Hello,

We sell small household appliances under our own brand and have them made under contract. We want to add a robot that vacuums and mops in one pass, with a dock that charges it and empties its dust. Our buyers live in flats with hard floors, rugs and pets, and often run it at night or while they are out. We expect to sell 100,000 sets a year.

The robot must pass under a sofa, so it may be 110 mm high at most and 360 mm across its rigid body. People carry it upstairs: no more than 3.2 kg dry. It should cover ground at 0.25 m/s or faster, cross 15 mm door sills and climb a 10° ramp. It must map rooms in the dark and never drive down stairs. We want 5,500 Pa of suction, room for 250 ml of dust and 200 ml of water, 40 minutes at full suction, and a recharge within eight hours. Pet hair winds round anything that turns, so owners must reach it easily.

The dock stands against a wall, within 260 mm wide, 200 mm deep (cord aside) and 360 mm high. It plugs into a European 230 V socket. Emptying is rated at 650 W and 16 kPa. It should store 2 litres of dust, which the owner throws away without touching it. Charging and emptying must still work when the robot parks 5 mm off centre.

Both must meet EN 60335-1 and EN 60335-2-2.

Our manufacturer has a toolroom, presses, sheet-metal and painting lines, plastics moulding up to large housings, board assembly and final test. Its regular suppliers cover castings, turned parts, springs, rubber, foam, extrusions, textiles, motors and battery packs.

Please send us a design we can take to tooling.

Kind regards,
Product management

The designer's answer:

**What the home asks of the robot**

At the mass limit and with its water aboard, the robot weighs 3.4 kg, or 33 N. On a 10° ramp that asks for 33 × sin 10° = 6 N, and a wet cloth adds about 2 N of drag. The 15 mm sill is harder, because the wheels must lift the robot over an edge. The dock's worst case is a blocked air path, when 16 kPa acts on all its walls and on the lid.

**A round hull that can turn where it stands**

A square nose would reach into corners. But at 360 mm wide, with its wheels 180 mm behind the nose, it sweeps a radius of √(180² + 180²) = 255 mm and gets stuck beside chair legs. I choose a round hull of about 321 mm with both wheels on its cross line, 240 mm apart, so it turns inside its own outline. One side brush at the front right reaches edges and corners with soft tufts that stand out beyond the hull.

A camera needs light, so mapping is done by a bought laser scanner. It has to see all round, so it rises through the middle of the deck. The deck is at 78 mm and the turret's cap at 96 mm.

**Dust, water and the way out**

The mop covers the underside from 50 mm behind the middle to the tail. A tank inside the mop plate is tempting. Over the plate's 199 cm², 200 ml stands 10 mm deep, yet the hull clears the floor by only 10 mm and the cloth takes 4 of them. So dust and water share one lift-out bin above the chassis, with a wall between them: about 300 ml for dust and 240 ml for water.

The mop also rules out emptying through the floor at the tail. A 45 × 22 mm port goes through the rear wall instead, behind a rubber flap on the bin.

**Wheels for ramps and sills**

The tyres are 68 mm across. At 85 rpm they give 85/60 × 2π × 0.034 = 0.30 m/s. The motors run at 5,400 rpm, so the train needs 63.6:1. Two stages of 8:1 would end in a 96-tooth wheel, which at module 0.8 is 77 mm across, larger than the tyre. Three stages (44/12, 52/12, 48/12) fit.

- **Ramp:** 8 N over two tyres is 0.14 N m per wheel, against 0.22 rated.
- **Sill:** the lever to the edge is √(34² − 19²) = 28 mm, so 33 × 0.028 / 2 = 0.46 N m per wheel, against a peak of 0.7.
- **Teeth:** at that peak the last mesh carries 0.7 / 0.0192 = 36 N. On 4.7 mm of face with a form factor of 0.3 that is about 32 MPa in the acetal pinion.
- **Bushes:** half the robot on one tyre loads the outer 8 × 6 mm bronze bush with about 30 N, or 0.6 MPa.

Each gear case is also the swing arm. It drops 24°, about 25 mm at the wheel, and a spring along the top holds the tyre down with 9.5 × 45 / 58 = 7.4 N when the wheel is up.

**A roller that follows the floor**

The roller's strips reach 19 mm from an axis 18 mm above the floor, so they bite 1 mm. A fixed roller would lose that bite on the first uneven board. The housing therefore floats on two pivots and slides on skids: the roller can sink 1.8 mm and rise 3.3 mm. A soft bellows joins it to the fixed air inlet.

The roller turns at 1,300 rpm from a 9,750 rpm motor. Their axes lie 37.6 mm apart, and a single 7.5:1 gear pair would need a wheel of 33 mm radius, which would cut into the floor. A toothed belt (40/16) and a gear pair (36/12) fit. At 10 W the roller gets at most 0.073 N m before losses, and I estimate that it needs 0.045. The driven end runs in a 6800 ball bearing.

**The tower**

Dust that nobody touches means a closed bag. Side by side, a 147 mm bag, the 106 mm motor and the 32 mm riser take 285 mm, more than the 260 allowed. So the bag goes above the motor and the riser beside both, in a tower 231 mm wide and 320 mm high.

When blocked, the lid carries 0.016 × 27,500 = 440 N. Five ribs, 11 mm deep, stiffen it. A middle rib with its 30 mm of lid sees about 20 MPa in ABS. The bag chamber's walls and floor have yet to be worked out.

The suction mouth's lip is 58 mm wide over a 45 mm port, so it still covers the port at 5 mm off centre. The charging pins need a long travel for that. For each millimetre off centre, the tail's curve brings one plate 0.32 mm nearer and takes the other as far away. The sloping plates also strike the pins' collars about 1.1 mm early. Pins that stand 2.7 mm out of their collars would lose contact at 1.6 / 0.64 = 2.5 mm. So these stand 5.2 mm out and travel 5, and contact ends at 4.1 / 0.64 = 6.4 mm. Their collars are set back, so that the tail still reaches the suction mouth.

**Materials and tools for 100,000 sets**

At this volume most shapes are injection moulded, with walls of about 2 mm (2.5 in the dock) and about 0.6° of draft on most tall walls. Grilles, ports and pivot holes that lie across the draw get slides.

- The chassis carries every module and is PC-ABS. Covers and most cases are ABS.
- The dock's housings and motor shroud surround mains parts, and the bag chamber covers the motor. All are flame-retardant PC-ABS.
- Gears are acetal and nylon.
- Constant sections, such as the roller core and its lips, are extruded and cut. Gaskets are die-cut foam. Charging plates are stamped brass.

Motors, both blowers, pump, scanner, battery pack, switches, mains supply and bag are bought.

**Power, leads and tubes**

Blower 28 W, roller 10, wheels 6, side brush 1.5 and about 3.5 for scanner, pump and boards make 49 W. A 14.4 V, 2.6 Ah pack holds 37 Wh, enough for 46 minutes. The dock supplies 19 V through two sprung pins, and the robot charges at 0.49 A.

One main board lies over the battery, with most plugs along its edges. Plugs of one series and pin count share one pin-out, so a swapped lead does no harm. Leads to the wheel arms and the floating roller have slack. A 4 mm silicone tube takes water from the tank to the pump and on to the mop.

**Building it and reaching inside**

Modules are lowered into the chassis, located by collars or saddles, and most are screwed from below. Board, scanner, bin and bumper follow. Then the upper shell closes with eight screws, and the emptying sleeve is pushed in through its rear wall. The dock is built upward from its floor.

The roller guard pulls off four snap latches, and the roller then lifts out. The filter sits under a hatch in the bin. The battery has its own cover with two screws.

**Check against the brief**

- Robot height: met, 96 of 110 mm. Rigid body: met, 321 of 360 mm over the bumper's strip.
- Dry mass: to be tested; estimated 2.8 kg.
- Speed: met at rated motor speed, 0.30 m/s against 0.25.
- Ramp: to be tested. The torque suffices, but at the ramp's foot the tail rests on the mop and the wheels hang on their springs. The grip left there has to be worked out; it may take stronger springs. Sill: to be tested, since grip decides it; the bumper's edge clears 18.5 mm. A square edge asks for a friction of 28 / 19 = 1.5, more than rubber alone gives, so the tyres' lugs must hook over it or be made deeper.
- Mapping in the dark, and stairs when driving forward (four downward sensors): to be tested.
- Stairs when backing: missed, with no sensor at the tail. It could back over a stair onto someone, so the tail must get downward sensors too, at the cost of a gap in the mop and a few millilitres of the bin, which leaves 5 mm of height for sensors that need 9. Flatter sensors or a deeper cut into the bin have to be worked out.
- Suction: met at the fan by its rating, 5,500 Pa at 14.4 V; suction on a low battery and airflow at the floor to be tested.
- Dust and water: met, about 300 and 240 ml gross against 250 and 200.
- Running time: to be tested; 46 minutes calculated for a new pack.
- Noise at night: not shown; robot and dock have to be measured. What level may they reach?
- Recharge: to be tested; 2.6 / 0.49 = 5.3 hours before the final taper.
- Hair: met for the roller, and for the side brush with one screw. Missed for caster and drive wheels, which owners can only clear in place. The caster must pull out by hand, and its roller out of the fork, from snap fits to be tested. Is clearing the drive wheels in place good enough for you?
- Dock size: met, 231 × 174 × 320 mm with the cord's bushing, within 260 × 200 × 360.
- Dust store: met by volume, 2.2 litres of bag against 2; airflow through a nearly full one to be tested. Throwing it away untouched: missed, since the bag's 32 mm hole stays open when it is lifted out. Its collar needs a shutter.
- Emptying: met by the motor's rating, 650 W and 16 kPa at 230 V.
- Parking 5 mm off: met for charging, where contact ends at about 6.4 mm. For emptying the port stays covered; leakage to be tested.
- EN 60335-1 and -2-2: to be tested. The bag chamber lies right above the motor, where plain ABS could feed a fire, so it is of the housings' flame-retardant PC-ABS, which costs more.

Some weak spots stay open. The mop cannot lift, so it must come off for rugs. Nobody can do that while out: may the robot skip rugs on mopping runs, or is a lifting mop worth its cost? A fully dropped wheel is pressed down with only about 3 N; stronger springs would help. No switch feels a knock on the turret, so it needs one unless the wheel encoders can show a jam. The bellows resists the roller's float with a few newtons, by estimate; if the housing's weight can't overcome that, the fold must be thinner. A push of about 4 N on the open dock lid may tip the tower, also an estimate to be tested. That push goes toward the wall behind the dock: with 30 mm left for the cord, the open lid's edge meets the wall after 17 / 475, or about 2°. The instructions must tell owners not to stand it free, and for knocks from the side the 10° tilt test of EN 60335-1 is still to be done. If the tower falls, its feet must stand wider or its base be heavier.

The tail sensors, the caster's snap fits and the bag's shutter are not yet in the model that follows. Tooling must wait for them, for the open sums above, and for your answers on rugs, noise and drive wheels.

design.py (build123d, millimetres) builds the pieces and their assembly, and ends with product, the parts list, where each made piece names the folder of its shop programs. Its other words: bodies: what moves as one, the first standing still; joins: how the copies of a body hold; joints: a tree, each at 0 in the pose drawn; stops: copies that meet at the end of a range; couples: gears, screws, belts and cables; followers: pushed along until they touch; rolls: how it runs on the floor; springs: their two ends; cables: drawn only; order: each copy with the way it comes from, and how far; show: about six seconds of the product at work; along: threaded on before the wire is fixed; bends: pressed aside as the other moves; limbs: a latch, tab or flap that bends as part of its piece; yearly: how many are made in a year; spec: the ratings, loads, sizes and flows of such a product; drives: what moves each axis. Part 1 of 5:

FILE: design.py
"""Robot vacuum and mop with its self-emptying dock. The nose points to -y; the robot's left is +x."""

import functools
import math

from build123d import *


# Mouldings and their thread-forming screws
WALL, DRAFT, PLAY, RUN, TIGHT, PIN_TIGHT, GLUE_GAP = 2, 0.6, 0.2, 0.15, 0.04, 0.03, 0.1
BOSS, PILOT, CLEAR = 6, 2.3, 3.2  # for ST 2.9
SMALL_BOSS, SMALL_PILOT, HARD_PILOT, SMALL_CLEAR = 4.6, 1.7, 1.9, 2.4  # for ST 2.2; the wider pilot is for PC and PC-ABS
WELL, WELL_BORE = 9.6, 6.4  # a sunk seat for an ST 2.9 head
CORNER, ROOT = 1, 0.6  # inside radii: between walls, and at the foot of ribs or where room is short
SHUT = 3.5  # lean of the edges along which a mould's halves shut on each other
SLOT_PLAY = 0.6  # the second of two locating holes is so much longer than wide

# Hull
BODY_R, HEIGHT = 160, 96
SIDE_R, SIDE_DRAFT, RIM_Z, LEDGE_R, LEDGE_Z = 159, 0.9, 75.5, 151.4, 70
DECK_R, DECK_Z, PANEL = 147, 78, 2.5
SHELL_Z = DECK_Z - PANEL
CEILING_Z = SHELL_Z - WALL
SEAM_Y, SEAM_JOG, SEAM_GAP = -12, (86, 103), 0.8
BUMPER_END, REAR_START, REAR_CORNER = 12, 19, 8  # behind the wheel axle
BUMPER_Z, SKIRT_Z, BEAD_Z, BEAD_H, BEAD_T, BEAD_END = 18.5, 15, 23.5, 5.5, 0.9, -4
BUMPER_TRAVEL, LIP_Z, BUMPER_TAB = 4, 65.7, 14.6
EYE_W, EYE_H, EYE_Z = 58, 21, 52  # the sensor window
ISLAND_W, ISLAND_H, ISLAND_Y, BUTTON_X, KEY_GAP, KEY_DISH = 46, 21, -88, 12.5, 0.1, (10, 0.3)
GRILLE_FROM, GRILLE_STEP, GRILLE_SLOTS, GRILLE_Z, GRILLE_SLOT = 12.5, 2.6, 14, (38, 62), 2.2
TURRET_WELL_R, TURRET_FLOOR_Z, RING_R, RING_Z, CAP_R, CAP_Z, DISC_R, DISC_T = 43, 71, 35, 79.5, 33, 89.5, 31.5, 0.46
POST_R, POST_ANGLES, GUARD_SCREW_R, GUARD_SCREW_ANGLES = 32, (0, 90, 180, 270), 30.2, (45, 135, 225, 315)
LID_AXIS, LID_HINGE_X, LID_OPEN, NECK_R, NECK_T, LID_TAIL, HINGE_W = (-17, 73.5), 139, 92, 6.8, 7, 33, 9.4
MAGNET_D, MAGNET_T, MAGNET_BOSS, LID_MAGNET = 8, 1.5, 11, (72, 116)
SHELL_GATE, GUARD_GATE_R, GATE_RELIEF = (-34, 38.5), 33.5, 0.7
PANEL_SCREWS = [(side * x, y) for x, y in ((78, -104), (40, -42), (80, -80), (138, -30)) for side in (-1, 1)]
CONTACT_X, CONTACT_Z, PLATE_W, PLATE_H, PLATE_T = 49, 70, 16, 9, 0.46
PLATE_FACE, PLATE_LEG = (PLATE_W, PLATE_H - 2 * PLATE_T, 0.8), (6, 7)
CONTACT_ANGLE = math.degrees(math.asin(CONTACT_X / SIDE_R))
TAIL_BOARD, TAIL_BOARD_Z, TAIL_SCREWS, TAIL_PLUG = (-19, 29, 140, 154), 56, [(-14.5, 147), (14.5, 147)], (22.5, 147)
TAIL_EYE_X, TAIL_EYE_Y, TAIL_EYE_Z, TAIL_EYE, TAIL_PANE, TAIL_PANE_Y = 5, 150, 62, (7, 7), (24, 11, 0.5), 158.1

# Chassis
FLOOR_Z, FLOOR_R, TUB_R, SEAT_Z, TUB_Z, FRONT_WALL_Z, SILL = 10, 145, 151, 15, 26, 44, 18
INSIDE_Z = FLOOR_Z + WALL
POST_Z = LIP_Z - PLAY
SIDE_PEGS, NOSE_PEGS, FLANK_SCREWS = [(-122, -72), (122, -72)], [(-17, -142), (17, -142)], [(-140, 30), (140, 30)]
SHELL_SCREWS = SIDE_PEGS + NOSE_PEGS + FLANK_SCREWS + [(62, 128), (-116, 82)]
BAY, BAY_Z, BAY_SCREWS, BATTERY_AT, BATTERY = (-64, 76, -90, -52), 33, [(-69, -71), (81, -71)], (4, -71), (134, 37, 19)
BAY_PLUG, BLADE_Z, BLADE_PITCH, PAD_X = (73.4, -71), 29, 3.5, (-45, 53)
BOARD, BOARD_Z, BOARD_T, BOARD_SCREWS = (-44, 44, -134, -39), 47, 1.6, [(-27, -113), (27, -113), (-30, -43), (30, -43)]
PLUG_X, PLUG_YS, PLUG_REAR_Y = 40, (-127, -117.5, -107, -96.5, -88, -78.5, -65, -52), -44.5
PLUGS = {**{name: (PLUG_X, y) for name, y in zip(("left front cliff", "speaker", "battery", "left bump switch", "left drop switch", "left side cliff", "left wheel", "roller"), PLUG_YS)},
         **{name: (-PLUG_X, y) for name, y in zip(("right front cliff", "side brush", "pump", "right bump switch", "right drop switch", "right side cliff", "right wheel", "lidar motor"), PLUG_YS)},
         "lidar": (-14, PLUG_REAR_Y), "contacts": (1, PLUG_REAR_Y), "blower": (14, PLUG_REAR_Y), "tail": (27, -76), "presence": (27, -82.5)}
RADIO_AT, ANTENNA_ANGLES, ANTENNA_Z = (-11.5, -113), (-52, -37), (33, 42)
CLIFF_R, CLIFF_ANGLES, CLIFF, CLIFF_NOSE, CLIFF_EAR = 137, (-106.5, -73.5), (16, 7, 9), (12, 4), (-11.5, 4.5)
SIDE_CLIFF = (139, -9.5)
SPEAKER_AT, SPEAKER_D = (64, -111), 28
LEAF_Y, LEAF_Z, LEAF_T, LEAF_BEND, LEAF_FACE, LEAF_SCREW, LEAF_FOOT = -149.5, 41.5, 0.38, 2.3, (103, 8, 1.5), (0, -140), (12, 14)
SWITCH, SWITCH_PINS, TAG_PITCH, SWITCH_HINGE, SWITCH_TRAVEL = (12.8, 6.5, 5.8), 6.5, 5.08, (-5.4, 5.3), 10.5
LEVER_L, LEVER_ANGLE = 10.8, 12.5
BUMP_R, BUMP_ANGLE, BUMP_Z, BUMP_GAP = 132, 45, 63.8, 1
COLLAR_H, REED, REED_OFFSET, BIN_TARGET, MOP_TARGET = 2.5, (14, 4, 3.2), 4, (28, 62), (-2, 62)
BIN_REED, MOP_REED = [(x - REED_OFFSET, y) for x, y in (BIN_TARGET, MOP_TARGET)]  # each target magnet faces one blade of its reed, not the gap between them

# Wheel modules. Arm sizes are (y, z) from the axle, and depths from the motor's face
WHEEL_R, WHEEL_W, RIM_R, LUGS, TRACK = 34, 18, 29, 24, 240
ARM_X, CASE_DEPTH, CASE_WALL = 92.4, 15.6, 1.8
CASE_TOP = CASE_DEPTH + WALL
PIVOT, DROP, TOE, TOE_R = (-58, -11), 24, 9, 3.5
TRAIN_ANGLE, FINE, COARSE, SHIFT = 163, 0.5, 0.8, 0.3
PINION_N, CLUSTER_N, SECOND_N, WHEEL_GEAR_N = 12, 44, 52, 48
FIRST_SPAN, SECOND_SPAN, THIRD_SPAN = FINE * (PINION_N + CLUSTER_N) / 2, FINE * (PINION_N + SECOND_N) / 2, COARSE * (PINION_N + WHEEL_GEAR_N) / 2
LAYERS = (2.5, 6.2, 10.3)  # where the three stages begin
GEAR_PIN, PIVOT_PIN, AXLE, TAIL_AXLE, BUSH_L, DRIVE_AF = 2, 3, 8, 5, 6, 6
ARM_SCREWS, HOOK, PEG = [(-42, -12), (-30, 24.5), (20.5, 13)], (-56, 34), (-58.5, -0.3)
HOOD, HOOD_Z, ROOF_Z, HOOD_SCREWS = (106, 132.6, -38.7, 39.7), 71.2, 58, [(137, 8), (124, 44)]
CHEEK_X, CHEEK_Z, YOKE_Y, YOKE_SCREWS, DROP_SWITCH = 89.2, 29, (-69.6, -39.2), [(120, -45), (85.5, -42.5)], (120, -46, 30)
SPRING_X, SPRING_POST_Y, SPRING_D, SPRING_WIRE, HOOK_D = 101, 24, 6.4, 0.7, 4.2
MOTOR_SCREW_SPAN, MOTOR_NOSE, MOTOR_SHAFT, MOTOR_SEAT, MOTOR_THREAD = 17, 6.4, 2, 2.3, 3.5
PIN_FLOOR, PIN_ROOF = 0.9, 17.1  # the gear pins are shut in between these depths

# Roller module. Sizes are from the roller's axis
ROLLER_Y, ROLLER_Z, ROLLER_R, CORE_R, CORE_L, CORE_AF, STRIPS = 8, 18, 19, 10, 132.4, 10, 6
VAULT, VAULT_FOOT, THROAT = (-77, 72, -22.5, 22.5), -11, (25, 11, 26)
FLOAT_Y, FLOAT_X, FLOAT_STUB, FLOAT, SINK, CLAMP_SCREW_X = -48, 42, 4.4, 3.97, -2.19, 52
ROLLER_OPENING, REST_X, LATCHES = (-87.5, 88.6, -22, 34.6), 56, [(-25, -1), (25, -1), (-46, 1), (46, 1)]
GUARD_Z, GUARD_TAIL, GUARD_MOUTH, GUARD_RAMP, RAMP_ANGLE, SKID_X = -15.5, 31, 28, (-18.5, -29.2), 36, 69.5
FRAME_Y, FRAME_Z, FRAME_T, FRAME_SCREWS, FOLD, BELLOWS_WALL, BELLOWS_CUFF = 41.5, 18, 2.9, [(-18, 41), (18, 41)], 5.5, 0.65, 1
ROLLER_MOTOR, ROLLER_MOTOR_SPAN, ROLLER_SHAFT, ROLLER_MODULE, ROLLER_GEAR_N = (-18, 33), 16, 2.3, 0.6, 36
BELT_PITCH, BELT_TEETH, BELT_W, SMALL_PULLEY_N, LARGE_PULLEY_N, BELT_LINE = 2, 55, 4, 16, 40, 0.25  # GT2
BELT_TAKE_UP, DRIVE_DEPTH, DRIVE_EARS, DRIVE_SCREWS = 1.2, 13, [(-25, 0), (25, 0)], [(-17.5, 3), (17, 21), (-33.5, 24.5)]
BEARING = (10, 19, 5)  # 6800

# Side brush
BRUSH_AT, BRUSH_R, BRUSH_ANGLE, BRUSH_ARMS, BRUSH_ARM_R = (-98, -92), 75, -80, 3, 21
BRUSH_TRAIN, BRUSH_CASE_R, BRUSH_MOUNTS, BRUSH_SCREWS = -30, 13.8, [(4, -17), (56, -9)], [(-13, -9.5), (52, 12)]
BRUSH_TOP = SEAT_Z + CASE_TOP

# Caster
CASTER_Y, CASTER_R, CASTER_W, CASTER_RIM_W, TRAIL, CASTER_WELL, CASTER_ROOF, STEM, STEM_L, CASTER_PIN = -122, 9, 14, 13, 6, 40, 28, 4, 21, 2.5

# Lidar
LIDAR_Z, HEAD_R, HEAD_Z, LIDAR_MOTOR, LIDAR_BELT_Z, LIDAR_PULLEY_R, CORD = 59, 24, 88.5, (-45, 8), 64.5, 4, 1.5
LIDAR_SCREWS = [(-24, -27), (24, -27), (-36, 40.5), (36, 40.5)]

# Bin and tank, blower, water and mop
BIN, BIN_R, BIN_Z, BIN_TOP, DIVIDER_X, DIVIDER_T = (-108, 50, 46, 138), 141, 17, 70.5, -33, 1.5
INLET, OUTLET, EMPTYING = (-25, 25, 28, 45), (58, 114, 21, 30.5), (-20, 20, 24, 38)  # windows: across, then height
FILTER, HATCH, FILL_AT, FILL_D, VALVE_AT, VALVE_D = (36.6, 44.6, 49, 128.5), (-28, 46, 48.5, 129.4), (-82, 68), 14, (-70, 90), 8
BAIL_X, BAIL_Y, BAIL_Z, BAIL_REACH, BAIL_END, BAIL_WIRE, BAIL_BEND, BAIL_LUG, BAIL_EYE = -40, (64, 112), 72.8, 27, 7, 2, 3, (2, 4.5), 2.7
PORT_W, PORT_H, PORT_CORNER, PORT_Z, PORT_WALL = 45, 22, 3.5, 32.5, 3
BLOWER_AT, BLOWER_Z, BLOWER_LUG_R, BLOWER_LUGS, DUCT_X, DUCT_Z, EYE_D = (88, 76), 35.5, 35, (130, 310), 51.25, 34, 30
BIN_FLOOR, FILTER_TOP, FILTER_SEAL_T, HATCH_GAP = BIN_Z + 1.8, BIN_TOP - 1, 4, 2.4
GASKET_T, BIN_GASKET_T, BIN_GASKET_GAP, DUCT_FOOT, FLAP_OPEN = 2.5, 3, 2.1, INSIDE_Z + 1.4, 60
NOZZLE = (36, -11, 18, 20)  # its end, its middle, width, height
PLENUM, PLENUM_WALL, EXHAUST_FOAM, EXHAUST_ANGLE = (41, 91, 34.5, 65.5), 1.5, (50, 3, 151), 25.4  # the foam: width, thickness, distance from the middle
PUMP_AT, PUMP_D, PUMP_HEAD, PUMP_PORT, DRIP_AT, TUBE_Z = (-119, 62), 16, 11, 2.5, (-10, 80), 14.5
MOP_Y, MOP_R, MOP_Z, MOP_MAGNET, MOP_HOLES, MOP_RAMP = 50, 148, 4, (40, 94), range(-90, 91, 30), 8
CLOTH_T, TAPE, TAPE_T, TAPES = 5, (120, 16), 0.8, [(-63, 60), (63, 60), (0, 116)]
MOP_PEG, MOP_PEG_AT = 3, (46, 112)

# Dock. Sizes are from its own middle
DOCK_Y, DOCK_W, DOCK_D, DOCK_CORNER, DOCK_H, DOCK_SEAM, DOCK_LID_Z, DOCK_WALL, FEET_H = 245, 231, 169, 66, 320, 145, 315, 2.5, 2
DOCK_DRAFT, DOCKED = 0.55, 15.5  # the robot backs in so far to charge
RECESS_Y, RECESS_BACK, RECESS_MOUTH = -63, (72, 97, 14), (89, 128, 24)  # half width, height, corner
PANE_W, PANE_Z, PANE_Y, PIN_D, PIN_L, PIN_TRAVEL, PIN_POST = 126, (49, 91), -62.2, 10, 12.2, 5, 18
LAMP_Z, LAMP, SCOOP_W = 155, (10, 3), 58
VENT_AT, VENT, VENT_CORNER, VENT_PITCH, VENT_HOLE = (8, 98), (63, 65), 22, 4.6, (1.5, 2.5)
# Inside the dock
CHAMBER, CHAMBER_CORNER, CHAMBER_Z, DOCK_LEDGE_Z, CHAMBER_SCREWS = (-105, 105, -75, 69), 56, 166, 309.2, [(-68, -44), (62, -48), (-62, 46), (74, 46)]
DOCK_AXIS, DOCK_HINGE_X, DOCK_EYE_W, KNUCKLE_W, DOCK_PIN_L, DOCK_OPEN = (78, 315), 40, 13, 3.3, 20, 95
TURBINE_AT, TURBINE_Z, TURBINE_D, TURBINE_CAN, SUMP_D, SUMP_Z = (10, 15), 36, 106, 60, 84, 150
SHROUD_Z, SHROUD_PORT_R, SHROUD_PORT_D, LEAD_ANGLE, LEAD_HOLE, MOTOR_SOCKET_Z = 56, 45.5, 13, 60, 5, 48
SHROUD_H = CHAMBER_Z - 0.5 - SHROUD_Z  # the bag chamber shuts it in
PIPE_AT, PIPE_D, PIPE_WALL, PIPE_Z, FLUE_Z, BAG_PORT_Z = (-83, 0), 32, 1.5, (52, 252), 52, 272
BAG, BAG_HOLE, BAG_RIB_H, BAG_RIBS = (-51, 96, -66, 60), 32, 7, range(-120, 121, 20)
SUPPLY_AT, SUPPLY, SUPPLY_HOLES, RELAY_AT, RELAY = (80, -2), (40, 70), (33, 63), (-30, 67), (52, 18)
CORD_AT, FUSE_AT, FEET_AT = (30, 22), (10, 40), [(-92, -40), (92, -40), (-50, 68), (50, 68)]
MOUTH_NECK, MOUTH_LIP = 2.5, (58, 32, 8)
CORD_SEAT_Y = DOCK_D / 2 - 1.5  # the wall is thinned to suit the cord's bushing
DOCK_BOARD, DOCK_BOARD_SCREW_X, DOCK_BOARD_Y, BEAM_PITCH, BEAM_Z = (84, 28), 33, -51, 7, 4
DOCK_PLUGS = {"supply": (26.5, 6.4), "lamp": (18, 9.5), "relay": (-17, 7.5), "pins": (-27, 7.5), "bag": (-36, 10)}

# Plugs of one series and pin count have the same pin-out, so that a swapped lead does no harm
HEADERS = {"VH": (3.96, 11), "XH": (2.5, 7), "EH": (2.5, 6), "PH": (2, 6), "ZH": (1.5, 4.5), "PicoBlade": (1.25, 4.2)}  # JST and Molex: pitch, height
SERIES = {**dict.fromkeys([*PLUGS, *DOCK_PLUGS], "PH"), "battery": "VH", **dict.fromkeys(("roller", "side brush", "supply"), "XH"), **dict.fromkeys(("contacts", "blower"), "EH"),
          **dict.fromkeys(("pump", "lidar motor", "lidar", "bag"), "ZH"), **dict.fromkeys(("speaker", "presence", "lamp"), "PicoBlade")}


# Outlines and features that the pieces share
def polar(r, angle, at=(0, 0)):
    return at[0] + r * math.cos(math.radians(angle)), at[1] + r * math.sin(math.radians(angle))


def both(*points):
    """The points, with their mirror images across the middle of the robot."""
    return [(side * x, y) for x, y in points for side in (-1, 1)]


def discs(d, points=((0, 0),)):
    with BuildSketch() as outline:
        with Locations(*points):
            Circle(d / 2)
    return outline.sketch


def rect(x0, x1, y0, y1, r=0, grow=0):
    with BuildSketch() as outline:
        with Locations(((x0 + x1) / 2, (y0 + y1) / 2)):
            Rectangle(abs(x1 - x0) + 2 * grow, abs(y1 - y0) + 2 * grow)
        if r:
            fillet(outline.vertices(), r + grow)
    return outline.sketch


def centred(w, h, r=0, at=(0, 0), grow=0):
    return rect(at[0] - w / 2, at[0] + w / 2, at[1] - h / 2, at[1] + h / 2, r, grow)


def oval(w, h, at=(0, 0), angle=0):
    with BuildSketch() as outline:
        with Locations(at):
            SlotOverall(w, h, rotation=angle)
    return outline.sketch


def poly(points, r=0):
    """r rounds all corners; a third number after a corner rounds that one."""
    corners = [point[:2] for point in points]
    clockwise = sum(a[0] * b[1] - a[1] * b[0] for a, b in zip(corners, [*corners[1:], corners[0]])) < 0
    with BuildSketch() as outline:
        Polygon(*(corners[::-1] if clockwise else corners), align=None)
        if r:
            fillet(outline.vertices(), r)
        for x, y, own in (point for point in points if len(point) > 2):
            fillet(outline.vertices().sort_by_distance((x, y, 0))[0], own)
    return outline.sketch


def hexagon(across_flats):
    return poly([polar(across_flats / math.sqrt(3), 60 * k) for k in range(6)])


def wrap(*circles):
    """The outline of a band drawn round circles (centre, radius), taken anticlockwise."""
    pairs = list(zip(circles, [*circles[1:], circles[0]]))
    ways = [math.degrees(math.atan2(b[1] - a[1], b[0] - a[0]) - math.acos((ra - rb) / math.dist(a, b))) for (a, ra), (b, rb) in pairs]
    with BuildSketch() as outline:
        with BuildLine():
            for k, ((a, ra), (b, rb)) in enumerate(pairs):
                CenterArc(a, ra, ways[k - 1], (ways[k] - ways[k - 1]) % 360)
                Line(polar(ra, ways[k], a), polar(rb, ways[k], b))
        make_face()
    return outline.sketch


def teeth(module, count, shift):
    """An involute spur gear of 20 degrees with a tooth on the x axis. Wheels carry the backlash."""
    pitch, pressure = module * count / 2, math.radians(20)
    base, root, tip = pitch * math.cos(pressure), pitch + module * (shift - 1.25), pitch + module * (shift + 0.9)
    thick = module * (math.pi / 2 + 2 * shift * math.tan(pressure) - 0.16 * (shift < 0))

    def flank(r, middle, side):
        roll = math.acos(min(base / r, 1))
        return polar(r, middle + side * math.degrees(thick / 2 / pitch + math.tan(pressure) - pressure - math.tan(roll) + roll))

    foot, step = max(base, root), 360 / count
    edges = []
    for middle in (k * step for k in range(count)):
        for side in (-1, 1):
            edges.append(Edge.make_three_point_arc(*(flank(r, middle, side) for r in (foot, (foot + tip) / 2, tip))))
        edges.append(Edge.make_line(flank(tip, middle, -1), flank(tip, middle, 1)))
        gap = [flank(foot, middle, 1), flank(foot, middle + step, -1)]
        if base > root + 0.05:
            gap[1:1] = [flank(root, middle, 1), flank(root, middle + step, -1)]
        edges += [Edge.make_line(a, b) for a, b in zip(gap, gap[1:])]
    face = Face(Wire(edges))
    return face if face.normal_at().Z > 0 else -face


def meshed(phase, count, way, other):
    """How far a gear of `other` teeth is turned to mesh with one that lies behind it along `way`."""
    return way + 180 - (180 - count * (way - phase)) / other


def prisms(outline, z0, z1, draft=DRAFT, plane=Plane.XY, r=0):
    """The outline, true to size at z0, drawn in by the draft on its way to z1, where r rounds its edges."""
    solids = []
    for face in [f for part in (outline if isinstance(outline, list) else [outline]) for f in part.faces()]:
        solid = Solid.extrude(face.moved(Pos(0, 0, z0)), (0, 0, z1 - z0))
        if draft:
            sides = [f for f in solid.faces() if abs(f.normal_at().Z) < 0.5]
            solid = solid.draft(sides, Plane((0, 0, z0), z_dir=(0, 0, z1 - z0)), draft)
        if r:
            solid = solid.fillet(r, solid.faces().sort_by(Axis.Z)[-1 if z1 > z0 else 0].edges())
        solids.append(solid.moved(Location(plane)))
    return solids


def pad(outline, z0, z1, draft=DRAFT, plane=Plane.XY, r=0):
    add(prisms(outline, z0, z1, draft, plane, r))


def pocket(outline, z0, z1, draft=DRAFT, plane=Plane.XY, r=0):
    add(prisms(outline, z0, z1, draft, plane, r), mode=Mode.SUBTRACT)


def inside_corners(piece, chosen):
    """Of the chosen edges, those in which two faces meet in a sharp inside corner."""
    met = {}
    for face in piece.faces():
        for edge in face.edges().filter_by(chosen):
            met.setdefault(edge, []).append(face.normal_at(edge @ 0.5))
    return [edge for edge, normals in met.items() if normals[0].cross(normals[-1]).dot(edge % 0.5) < -0.5]


def roots(piece, *levels):
    """The inside corners in which walls stand on a flat at one of these heights."""
    return inside_corners(piece, lambda edge: any(all(abs((edge @ t).Z - z) < 1e-3 for t in (0, 0.5, 1)) for z in levels))


def holes(d, points, z0, z1, plane=Plane.XY):
    pocket(discs(d, points), z0, z1, 0, plane)


def pilots(d, points, mouth, end):
    """Holes with a lead-in at their mouth."""
    pocket(discs(d, points), mouth, end)
    pocket(discs(d + 0.8, points), mouth, mouth + math.copysign(0.5, end - mouth), 40)


def seat(d, points, mouth, end, tight=2 * TIGHT):
    """A moulded seat for a part of diameter d: its draft is the lead-in, and it is tight at its end."""
    pocket(discs(d - tight + 2 * abs(end - mouth) * math.tan(math.radians(DRAFT)), points), mouth, end)


def turned(profile, start=0, end=360):
    """A profile of (radius, height) turned about z."""
    return Solid.revolve((Plane.XZ * poly(profile)).face(), end - start, Axis.Z).rotate(Axis.Z, start)


def posts(d, points, z0, z1, draft=DRAFT):
    """Round posts, blended into the floor at z0 that they stand on or hang from."""
    sunk, tip = z0 - math.copysign(0.5, z1 - z0), d / 2 - abs(z1 - z0) * math.tan(math.radians(draft))
    post = turned([(0, sunk), (d / 2 + CORNER, sunk), (d / 2 + CORNER, z0), (d / 2, z0, CORNER), (tip, z1), (0, z1)])
    add([post.moved(Pos(*at, 0)) for at in points])


def rib(a, b, width=WALL):
    return poly([polar(width / 2, math.degrees(math.atan2(b[1] - a[1], b[0] - a[0])) + side, end) for end, side in ((a, -90), (b, -90), (b, 90), (a, 90))])


def snap_arm(place, z0, z1, catch, width=8):
    """A tapered snap arm on a plate z0 to z1, and its window: the room of the mould's blade that forms the barb's underside.
    The barb points to -y and bears at `catch` on a 60 degree ramp, so it holds a knock and still pulls off by hand."""
    root, shut = catch - 0.12, math.tan(math.radians(SHUT))
    lean = 0.15 / (root - z1 + 0.5)
    arm = [(0.15, z1 - 0.5), (1.7, z1 - 0.5), (1.3, root + 3.1), (0.2, root + 3.1), (-0.83, root + 1.2), (-0.85, root + 0.5), (0, root)]
    window = [(lean * (root - z0), z0), (0, root), (-0.85, root + 0.5), (-0.85 - shut * (root + 0.5 - z0), z0)]
    taper = prisms(centred(width + 2 * shut * ((z1 + root) / 2 - z0), 10), z0, root + 4, SHUT)[0]
    return [(prisms(poly(outline), -width, width, 0, Plane.YZ)[0] & taper).solid().moved(place) for outline in (arm, window)]


def hooks(snap_arms):
    arms, windows = zip(*snap_arms)
    add(arms)
    add(windows, mode=Mode.SUBTRACT)


def switch_pegs(place, z, way):
    """Two pegs with lead-ins, onto which a microswitch is pressed; one that hangs has a snap arm as well."""
    pegs = place * discs(2 + 2 * PIN_TIGHT, both((SWITCH_PINS / 2, 0)))
    pad(pegs, z, z + way * (SWITCH[2] - 1), 0)
    pad(pegs, z + way * (SWITCH[2] - 1), z + way * (SWITCH[2] - 0.4), 25)


def less(blank, slides):
    """A moulding less what the slides of its tool take out."""
    with BuildPart() as piece:
        add(blank)
        add([core for cores in slides for core in cores], mode=Mode.SUBTRACT)
    return piece.part


def handed(piece, about):
    with BuildPart() as other:
        add(piece)
        mirror(about=about, mode=Mode.REPLACE)
    return other.part


FRONT = Plane.XZ  # sketches in (x, z), with depths toward the nose
SIDE = Plane.YZ  # sketches in (y, z), with depths toward the left


def facing(angle):
    """A sketch plane whose depths run outward at that angle."""
    return Plane((0, 0, 0), x_dir=(*polar(1, angle + 90), 0), z_dir=(*polar(1, angle), 0))


# The hull
def ahead_of_seam(shift):
    """All that lies ahead of the jogged seam between front panel and lid."""
    inner, outer = SEAM_JOG
    half = [(inner, shift), (outer, SEAM_Y + shift), (BODY_R, SEAM_Y + shift), (BODY_R, -BODY_R)]
    with BuildSketch() as outline:
        add(poly(half + [(-x, y) for x, y in half[::-1]]))
        fillet(outline.vertices().filter_by(lambda v: abs(v.X) < DECK_R), 14)
    return outline.sketch


def deck():
    return turned([(TURRET_WELL_R, SHELL_Z), (DECK_R, SHELL_Z), (DECK_R, DECK_Z - 0.7), (DECK_R - 0.7, DECK_Z), (TURRET_WELL_R + 0.5, DECK_Z), (TURRET_WELL_R, DECK_Z - 0.5)], -90, 270)


def make_front_panel():
    with BuildPart() as panel:
        add(deck())
        add(prisms(ahead_of_seam(-SEAM_GAP / 2), SHELL_Z, DECK_Z, 0), mode=Mode.INTERSECT)
        pocket(oval(ISLAND_W + PLAY, ISLAND_H + PLAY, (0, ISLAND_Y)), SHELL_Z, DECK_Z, 0)
        pad(discs(SMALL_BOSS, PANEL_SCREWS), SHELL_Z, LEDGE_Z)
        pilots(SMALL_PILOT, PANEL_SCREWS, LEDGE_Z, SHELL_Z + 0.5)
    return panel.part


def make_top_lid():
    with BuildPart() as lid:
        add(deck())
        pocket(ahead_of_seam(SEAM_GAP / 2), SHELL_Z, DECK_Z, 0)
        pocket(ahead_of_seam(SEAM_GAP / 2 + 1.3), SHELL_Z, DECK_Z - 0.9, 0)  # lets the edge swing past the panel
        pocket([rect(x - HINGE_W / 2 - GLUE_GAP, x + HINGE_W / 2 + GLUE_GAP, SEAM_Y + 3, SEAM_Y + 21) for x in (-LID_HINGE_X, LID_HINGE_X)], SHELL_Z, SHELL_Z + 0.6, 0)  # seats for the hinges
        holes(MAGNET_D + GLUE_GAP, [LID_MAGNET], SHELL_Z, SHELL_Z + MAGNET_T)
        pocket(discs(10, [SHELL_GATE]), SHELL_Z, SHELL_Z + GATE_RELIEF, 60)  # clears what is left of the shell's gate
    return lid.part


def make_lid_hinge():
    """A swan neck about its stub axles, which lie along z. Its tail stops the open lid under the shell."""
    under, elbow = SHELL_Z - LID_AXIS[1], -LID_OPEN + 4
    with BuildPart() as hinge:
        with BuildSketch() as outline:
            Circle(NECK_R + NECK_T)
            Circle(NECK_R, mode=Mode.SUBTRACT)
            add(poly([(0, 0), polar(20, elbow), (20, -20), (20, under), (0, under)]), mode=Mode.INTERSECT)
            add(rib((0, 0), polar(NECK_R + NECK_T - 1, elbow), 3))
            Circle(1.8)
            add(Rot(0, 0, -LID_OPEN) * poly([(1, 0), (LID_TAIL, 0), (LID_TAIL, -3), (NECK_R + NECK_T, -NECK_T), (1, -1)]))
            add(poly([(8.2, under + 0.6), (25.8, under + 0.6), (25.8, under - 1.5), (11, under - 8), (8.2, under - 8)]))
        extrude(amount=2, both=True)
        Cylinder(1.5, HINGE_W)
        for way in (-1, 1):
            pad(rect(8.2, 25.8, under - 1, under + 0.6), 2 * way, way * HINGE_W / 2)  # the foot that is bonded into the lid
    return hinge.part


def make_button_island():
    """One soft key mat with a stem over each switch; its web, 2 N/mm, takes up the tolerances without pressing the 1.6 N switch."""
    keys = both((BUTTON_X, 0))
    with BuildPart() as island:
        pad(oval(ISLAND_W + 4, ISLAND_H + 4), 0, -1, 0)
        pad(oval(ISLAND_W, ISLAND_H), 0, PANEL, 0)
        chamfer(island.edges().group_by(Axis.Z)[-1], 0.3)
        pocket(oval(ISLAND_W - 3, ISLAND_H - 3), -1, 1.3, 0)
        pocket(discs(KEY_DISH[0], keys), PANEL, PANEL - KEY_DISH[1], 70)  # a shallow dish marks each key
        pad(discs(4.6, keys), 1.3, BOARD_Z + BOARD_T + 5 + KEY_GAP - SHELL_Z, 1)
    return island.part


def make_turret_guard():
    top = CAP_Z + 4 - TURRET_FLOOR_Z
    ring, deck, edge = RING_Z - TURRET_FLOOR_Z, DECK_Z - TURRET_FLOOR_Z, TURRET_WELL_R - 0.4
    screws = [polar(GUARD_SCREW_R, a) for a in GUARD_SCREW_ANGLES]
    with BuildPart() as guard:
        skirt = [(RING_R + 0.05, deck - 1.2, CORNER), (edge, deck - 1.8), (edge - 0.05, deck - 0.2), (RING_R + 0.05, deck + 0.5)]  # fills the well, flush with the deck
        add(turned([(RING_R - 2, 0), (RING_R - 0.1, 0), *skirt, (RING_R, ring - 0.6), (RING_R - 0.6, ring), (RING_R - 1.9, ring)], 20, 380))
        for a in POST_ANGLES:
            post = poly([(POST_R - 4, 0), (RING_R - 1, 0), (RING_R - 1, ring), (CAP_R - 0.3, CAP_Z - TURRET_FLOOR_Z), (CAP_R - 2.1, CAP_Z - TURRET_FLOOR_Z), (CAP_R - 2.2, top), (POST_R - 3.7, top)])
            add((prisms(post, -2, 2, 0, FRONT)[0] & prisms(rect(20, 40, -1.3, 1.3), 0, top)[0]).rotate(Axis.Z, a))
        pad([oval(6.4, SMALL_BOSS, polar(GUARD_SCREW_R + 0.9, a), a) for a in GUARD_SCREW_ANGLES], 0, 6)
        pilots(HARD_PILOT, screws, 0, 6)
    return guard.part


def make_turret_cap():
    high = HEIGHT - CAP_Z
    with BuildPart() as cap:
        add(turned([(CAP_R - 2, 0), (CAP_R + 0.1, 0), (CAP_R, high - 0.8), (CAP_R - 0.8, high), (DISC_R + 0.1, high), (DISC_R + 0.1, high - DISC_T), (0, high - DISC_T), (0, 4), (CAP_R - 2.1, 4)]))
    return cap.part


def make_turret_disc():
    with BuildPart() as disc:
        pad(discs(2 * DISC_R), 0, DISC_T, 0)
    return disc.part


def flare(z):
    """The outer radius of bumper and rear wall, which lean out toward the floor."""
    return SIDE_R - 0.2 + (RIM_Z - z) * math.tan(math.radians(SIDE_DRAFT))


def behind(y, z0, z1, draft=DRAFT):
    return prisms(rect(-2 * BODY_R, 2 * BODY_R, y, 2 * BODY_R), z0, z1, draft)[0]


def bump_switch_place(side):
    """A bumper switch under the shell, with its lever toward the bumper's corner."""
    return Rot(0, 0, side * BUMP_ANGLE) * Pos(0, -BUMP_R, BUMP_Z) * (Rot(0, 0, 180) if side < 0 else Pos(0, 0, SWITCH[2]) * Rot(180, 0, 0))


GUSSET_R = flare(BEAD_Z) - WALL - (LIP_Z - BEAD_Z) * math.tan(math.radians(SHUT))


def bumper_blank():
    lip, wall_r, swing = LIP_Z + WALL, flare(BEAD_Z), BUMPER_TRAVEL / 2
    low, high = BEAD_Z - BEAD_H / 2, BEAD_Z + BEAD_H / 2
    with BuildPart() as bumper:
        wall = [(flare(BUMPER_Z) - WALL, BUMPER_Z), (wall_r - 0.1, BUMPER_Z), (wall_r, BEAD_Z), (flare(RIM_Z - 3), RIM_Z - 3), (SIDE_R - 0.6, RIM_Z - 2.7), (SIDE_R - 0.7, RIM_Z - 1), (SIDE_R - 1.7, RIM_Z),
                (SIDE_R - 3, RIM_Z), (SIDE_R - 3.4, lip, ROOT), (TUB_R, lip), (TUB_R, LIP_Z), (flare(LIP_Z) - WALL, LIP_Z, ROOT)]
        add(turned(wall, -190, 10))
        # Under each end of the lip a slim gusset, whose edge leans for the mould
        gusset = turned([(wall_r - WALL, BEAD_Z), (wall_r - 1, BEAD_Z), (flare(LIP_Z) - 1, LIP_Z), (GUSSET_R, LIP_Z)], -190, 10)
        add(gusset & behind(BUMPER_END - WALL, BEAD_Z, LIP_Z, -DRAFT))
        add([behind(BUMPER_END, BEAD_Z, z, -DRAFT) for z in (BUMPER_Z, RIM_Z)], mode=Mode.SUBTRACT)
        # The rubbing strip, with rounded ends
        crown = wall_r + BEAD_T
        bead = turned([(wall_r - 1, low), (crown - 0.4, low), (crown - 0.05, low + 0.5), (crown, BEAD_Z), (crown - 0.05, high - 0.5), (crown - 0.4, high), (wall_r - 1, high)], -190, 10)
        add(bead & prisms(oval(2 * BODY_R, BEAD_H + 0.2, (polar(BODY_R, BEAD_END)[1] - BODY_R, BEAD_Z)), -2 * BODY_R, 2 * BODY_R, 0, SIDE)[0])
        # Tabs with diamond windows ride on the shell's pegs: the bumper yields backward or to either side, and its spring centres it in their corners
        for x, y in SIDE_PEGS + NOSE_PEGS:
            reach = -math.sqrt((TUB_R + 2) ** 2 - x * x)
            tab = rect(x - BUMPER_TAB / 2, x + BUMPER_TAB / 2, reach - 16, y + BOSS - 0.3, BUMPER_TAB / 2 - 0.3)
            add(prisms(tab, LIP_Z, lip, 0)[0] & prisms(discs(2 * TUB_R + 4), LIP_Z, lip, 0)[0])
            r = BOSS / 2 + PLAY * ((x, y) in NOSE_PEGS)
            pocket(wrap(*((polar(swing, a, (x, y - swing)), r) for a in (0, 90, 180, 270))), LIP_Z, lip, 0)
        tip_x, tip_y = polar(LEVER_L, LEVER_ANGLE, SWITCH_HINGE)
        pad([Rot(0, 0, s * BUMP_ANGLE) * rect(s * tip_x - 5, s * tip_x + 5, -TUB_R - 2, -BUMP_R - tip_y - 0.15 - BUMP_GAP, 1) for s in (-1, 1)], LIP_Z, lip, 0)  # tongues for the switches
    return bumper.part


def bumper_slides():
    return [prisms(oval(EYE_W + 0.3, EYE_H + 0.3, (0, EYE_Z)), BODY_R, TUB_R + 1, plane=FRONT)]


def make_bumper():
    return less(bumper_blank(), bumper_slides())


EYE_SEAT_R, EYE_FLANGE_T = flare(EYE_Z + EYE_H / 2) - WALL, 1.4


def make_bumper_window():
    """Infrared-passing pane, curved like the bumper, with a flange that is bonded to its inside."""
    outer, inner = flare(EYE_Z), EYE_SEAT_R
    with BuildPart() as window:
        for w, h, r0, r1 in ((EYE_W, EYE_H, inner - 0.5, outer), (EYE_W + 5, EYE_H + 5, inner - EYE_FLANGE_T, inner)):
            curve = turned([(r0, -EYE_H), (r1, -EYE_H), (r1, EYE_H), (r0, EYE_H)], -110, -70)
            add(curve & prisms(oval(w, h), TUB_R - 5, BODY_R + 1, 0, FRONT)[0])
    return window.part


def bin_outline(grow=0):
    with BuildSketch() as outline:
        add(rect(*BIN, grow=grow))
        Circle(BIN_R + grow, mode=Mode.INTERSECT)
        fillet(outline.vertices().filter_by(lambda v: v.Y < BIN[3] + grow - 1), 6 + grow)
    return outline.sketch


def port_outline(grow=0, at=(0, 0)):
    """The bore of the emptying port."""
    return centred(PORT_W, PORT_H, PORT_CORNER, at, grow)


def rear_outline(inset=0):
    """The foot of the rear wall, whose two ends curl inward."""
    with BuildSketch() as outline:
        Circle(flare(SKIRT_Z) - inset)
        add(rect(-2 * BODY_R, 2 * BODY_R, REAR_START + inset, 2 * BODY_R), mode=Mode.INTERSECT)
        fillet(outline.vertices(), REAR_CORNER - inset)
    return outline.sketch


def under_ledge():
    """The cone under the shell's ledge, on which the curled ends of the rear wall stop."""
    return prisms(discs(2 * LEDGE_R), LEDGE_Z - WALL, SKIRT_Z, -SHUT)[0]


def rear_wall_blank():
    with BuildPart() as wall:
        pad(rear_outline(), SKIRT_Z, RIM_Z, SIDE_DRAFT)
        chamfer(wall.edges().group_by(Axis.Z)[-1], 1)
        pocket(rear_outline(WALL), SKIRT_Z, LEDGE_Z - WALL, SIDE_DRAFT, r=CORNER)
        pocket(rear_outline(3.5), RIM_Z, LEDGE_Z, 12, r=ROOT)  # the groove round the deck
        add(under_ledge(), mode=Mode.SUBTRACT)
        pocket(discs(2 * DECK_R - 3), LEDGE_Z - WALL, RIM_Z, 0)
    return wall.part


def bump_switch_corner(side):
    return Rot(0, 0, side * BUMP_ANGLE) * Pos(0, -BUMP_R, 0)


def switch_hooks():
    return [snap_arm(bump_switch_corner(side) * Pos(-side * (SWITCH[0] / 2 + 0.1), -1.8, 0) * Rot(0, 0, -side * 90) * Rot(180, 0, 0), -SHELL_Z, -CEILING_Z, 0.05 - BUMP_Z, 4) for side in (-1, 1)]


SADDLE_Z = LID_AXIS[1] - 3.4


def hinge_slot(side):
    """The slot for a hinge's neck, as the tapered blade of the mould that forms it."""
    x = side * LID_HINGE_X
    return prisms(rect(x - 2.5, x + 2.5, LID_AXIS[0] - NECK_T - 0.8, SEAM_Y + 21.6), SADDLE_Z, DECK_Z, -SHUT)[0]


def upper_shell_blank():
    rim, ledge = DECK_R - 0.5, LEDGE_Z - WALL
    hinge_y, hinge_z = LID_AXIS
    with BuildPart() as shell:
        add(turned([(HEAD_R + 3, TURRET_FLOOR_Z - WALL), (TURRET_WELL_R + 0.5, TURRET_FLOOR_Z - WALL), (TURRET_WELL_R + 2, CEILING_Z, CORNER), (rim - 2.1, CEILING_Z, CORNER), (rim - 2, ledge), (LEDGE_R, ledge), (LEDGE_R, LEDGE_Z),
                    (rim + 0.1, LEDGE_Z, CORNER), (rim, SHELL_Z), (TURRET_WELL_R, SHELL_Z), (TURRET_WELL_R - 1.5, TURRET_FLOOR_Z, CORNER), (HEAD_R + 3, TURRET_FLOOR_Z)], -90, 270))
        add(rear_wall_blank())
        pocket(bin_outline(0.6), CEILING_Z, SHELL_Z, 0)
        pad(discs(BOSS, SHELL_SCREWS), CEILING_Z, ledge, 0.5)
        pad(discs(BOSS - 0.02, SHELL_SCREWS), ledge, POST_Z, 0)
        pilots(PILOT, SHELL_SCREWS, POST_Z, SHELL_Z - 1)
        pad([rib(a, b, 1.4) for a, b in zip(both((30, -121), (86, -80), (56, -42)), both((66, -121), (104, -80), (84, -42)))], CEILING_Z, LEDGE_Z, 1)
        pad(discs(MAGNET_BOSS, [LID_MAGNET]), CEILING_Z, CEILING_Z - 1, 0)
        holes(MAGNET_D + GLUE_GAP, [LID_MAGNET], SHELL_Z - MAGNET_T, SHELL_Z)
        pad(discs(8.4, PANEL_SCREWS), CEILING_Z, LEDGE_Z - 1.6)
        pocket(discs(SMALL_BOSS + 0.5, PANEL_SCREWS), SHELL_Z, LEDGE_Z)
        holes(SMALL_CLEAR, PANEL_SCREWS + [polar(GUARD_SCREW_R, a) for a in GUARD_SCREW_ANGLES], ledge, TURRET_FLOOR_Z)
        pocket(discs(4, [polar(GUARD_GATE_R, a) for a in POST_ANGLES]), TURRET_FLOOR_Z, TURRET_FLOOR_Z - GATE_RELIEF, 30)  # clear the guard's gate, whichever way it is set on
        pocket(oval(ISLAND_W + 4.4, ISLAND_H + 4.4, (0, ISLAND_Y)), SHELL_Z, SHELL_Z - 0.8, 0)
        pocket(oval(ISLAND_W - 2, ISLAND_H - 2, (0, ISLAND_Y)), SHELL_Z, CEILING_Z, 0)
        for side in (-1, 1):
            x = side * LID_HINGE_X
            pad(centred(12.4, 7, 1, (x, hinge_y)), CEILING_Z, SADDLE_Z)
            add(hinge_slot(side), mode=Mode.SUBTRACT)
            pocket(rect(x - HINGE_W / 2 - 0.4, x + HINGE_W / 2 + 0.4, SEAM_Y + 2, SEAM_Y + 22), SHELL_Z, SHELL_Z - 1.15, 0)
            pocket(oval(8, 3.2, (hinge_y, hinge_z + 2.4), 90), x - 5.2, x + 5.2, 0, SIDE)  # saddle for the hinge's stubs
            pad(bump_switch_corner(side) * centred(SWITCH[0] - 3.8, 3.6, 1), CEILING_Z, BUMP_Z + SWITCH[2])
            switch_pegs(bump_switch_corner(side), BUMP_Z + SWITCH[2], -1)
        hooks(switch_hooks())
        pad(discs(SMALL_BOSS, TAIL_SCREWS), ledge, TAIL_BOARD_Z + BOARD_T)
        pilots(SMALL_PILOT, TAIL_SCREWS, TAIL_BOARD_Z + BOARD_T, ledge - 4)
        pad(rect(-0.8, 0.8, TAIL_EYE_Y - 4, flare(ledge) - 1), ledge, TAIL_BOARD_Z + BOARD_T + PLAY)  # keeps each tail receiver to its own side
    return shell.part


def grille_slot(number, side):
    """A slot that falls toward the tail at 45 degrees on the wall; the first ones end at the grille's front border. Its core is drawn out sideways."""
    low, high = GRILLE_Z
    foot = GRILLE_FROM + (number + 0.5) * GRILLE_STEP
    rise = min(high - low, math.radians(foot - GRILLE_FROM) * SIDE_R)
    (x0, y0), (x1, y1) = polar(SIDE_R, foot - math.degrees(rise / SIDE_R)), polar(SIDE_R, foot)
    long, slant = math.hypot(y1 - y0, rise), math.atan2(rise, y1 - y0)
    wide = GRILLE_SLOT * math.sqrt(2) * math.cos(slant)
    return prisms(oval(long + wide, wide, ((y0 + y1) / 2, low + rise / 2), -math.degrees(slant)), side * (x0 + 4), side * (x1 - 6), 0, SIDE)[0]


def upper_shell_slides():
    """The two side grilles, and at the tail the emptying port, the receivers' windows and the seats of the charging plates."""
    slides = [[grille_slot(k, side) for k in range(GRILLE_SLOTS)] for side in (1, -1)]
    tail = prisms(port_outline(PORT_WALL + GLUE_GAP / 2, (0, PORT_Z)), -BODY_R - 1, -TUB_R - 2, 0, FRONT)
    tail += prisms(centred(*TAIL_PANE[:2], 3, (0, TAIL_EYE_Z), PLAY), -BODY_R - 1, -TAIL_PANE_Y, 0, FRONT)
    tail += prisms([centred(*TAIL_EYE, 1.5, at) for at in both((TAIL_EYE_X, TAIL_EYE_Z))], -BODY_R - 1, -TUB_R - 4, 0, FRONT)
    for side in (-1, 1):
        x, y = side * CONTACT_X, SIDE_R * math.cos(math.radians(CONTACT_ANGLE))
        bed = prisms(centred(PLATE_W, PLATE_H + 0.3, 0, (x, CONTACT_Z)), -y - 8, -y + 8, 0, FRONT)[0]
        tail.append(bed & prisms(centred(40, 40, 0, (0, CONTACT_Z)), SIDE_R - 0.6, SIDE_R + 6, 0, facing(90 - side * CONTACT_ANGLE))[0])
        tail += prisms(centred(8.5, 1.4, 0, (x - side * 0.7, CONTACT_Z - PLATE_H / 2 + 0.55)), -y - 3, -y + 5, 0, FRONT)
    return slides + [tail]


def make_upper_shell():
    return less(upper_shell_blank(), upper_shell_slides())


def make_tail_window():
    """Infrared-passing film over the two tail receivers."""
    with BuildPart() as film:
        pad(centred(*TAIL_PANE[:2], 3), 0, TAIL_PANE[2], 0)
    return film.part


def make_tail_board():
    """Carries the two receivers that follow the dock's beacon as the robot backs in."""
    with BuildPart() as board:
        pad(rect(*TAIL_BOARD, 2), 0, BOARD_T, 0)
        holes(SMALL_CLEAR, TAIL_SCREWS, 0, BOARD_T)
    return board.part


def angle_strip(face, leg, thick, inner, hole=None):
    """A stamping with one right-angle bend: the face (width, height, corner) lies on z = 0, and the leg (width, height) goes up from its edge."""
    (wide, high, corner), (tab, reach), outer = face, leg, inner + thick
    with BuildPart() as strip:
        pad(rect(-wide / 2, wide / 2, 0, high, corner), 0, thick, 0)
        bend = (discs(2 * outer, [(0, outer)]) - discs(2 * inner, [(0, outer)])) & rect(-outer, 0, 0, outer)
        pad(bend, -tab / 2, tab / 2, 0, SIDE)
        pad(rect(-tab / 2, tab / 2, outer, reach), inner, outer, 0, FRONT)
        if hole:
            holes(CLEAR, [(0, hole)], inner, outer, FRONT)
    return strip.part


def make_charging_plate():
    """Its solder tab goes through the rear wall."""
    return angle_strip(PLATE_FACE, PLATE_LEG, PLATE_T, PLATE_T)


def make_bumper_spring():
    """A leaf whose two ends hold the bumper out, with a foot in its middle."""
    return angle_strip(LEAF_FACE, LEAF_FOOT, LEAF_T, LEAF_BEND, LEAF_SCREW[1] - LEAF_Y)


def cliff_places():
    return [Pos(*polar(CLIFF_R, a), 0) * Rot(0, 0, a + 90) for a in CLIFF_ANGLES] + [Pos(x, y, 0) * Rot(0, 0, 90) for x, y in both(SIDE_CLIFF)]


def brush_points(points):
    """Points of the side brush's gear case, which lies face down, in the robot's plan."""
    return [polar(math.hypot(x, y), BRUSH_TRAIN - math.degrees(math.atan2(y, x)), BRUSH_AT) for x, y in points]


def blower_screws():
    return [polar(BLOWER_LUG_R, a, BLOWER_AT) for a in BLOWER_LUGS]


def module_screws():
    """The screws that hold wheel modules, side brush drive, blower duct and inlet frame from below."""
    return both(*YOKE_SCREWS, *HOOD_SCREWS) + brush_points(BRUSH_MOUNTS) + blower_screws() + FRAME_SCREWS


def module_collars():
    """Collars that locate each module by its screw bosses; they are open where a wall or rib leaves the boss."""
    ways = [(s * x, y, 90 + s * (way - 90)) for (x, y), way in zip(YOKE_SCREWS + HOOD_SCREWS, (90, 0, 180, 270)) for s in (-1, 1)]
    slim = both(YOKE_SCREWS[0]) + blower_screws()  # these bosses are drafted toward their foot
    with BuildPart() as collars:
        pad(discs(WELL, [at for at in module_screws() if at not in brush_points(BRUSH_MOUNTS)]), SEAT_Z, SEAT_Z + COLLAR_H, 0)
        for at in module_screws():
            pocket(discs(BOSS + (-0.1 if at in slim else RUN), [at]), SEAT_Z, SEAT_Z + COLLAR_H, -6)
        pocket([poly([(x, y), polar(WELL, way - 60, (x, y)), polar(WELL, way, (x, y)), polar(WELL, way + 60, (x, y))]) for x, y, way in ways], SEAT_Z, SEAT_Z + COLLAR_H, 0)
        forks = discs(WELL, BRUSH_MOUNTS) - brush_ears(BOSS + 1 + PLAY, BRUSH_MOUNTS) - brush_outline(-0.5)
        add([fork.moved(BRUSH) for fork in prisms(forks, CASE_TOP, CASE_TOP - COLLAR_H, 0)])
    return collars.part


def cliff_screws():
    return [tuple((place * Pos(CLIFF_EAR[0], 0, 0)).position)[:2] for place in cliff_places()]


def hollow_posts(points, top, solid=8):
    """Tall screw posts, cored from below, with a boss on top."""
    posts(WELL, points, INSIDE_Z, top - solid)
    posts(BOSS, points, top - solid, top)
    pocket(discs(WELL - 3.4, points), FLOOR_Z, top - solid - WALL, r=CORNER)
    pilots(PILOT, points, top, top - solid - 0.5)


def pump_hooks():
    return [snap_arm(Pos(*PUMP_AT, 0) * Rot(0, 0, turn) * Pos(0, PUMP_D / 2 + PLAY, 0), FLOOR_Z, INSIDE_Z, INSIDE_Z + PUMP_HEAD + 0.05, 5) for turn in (0, 180)]
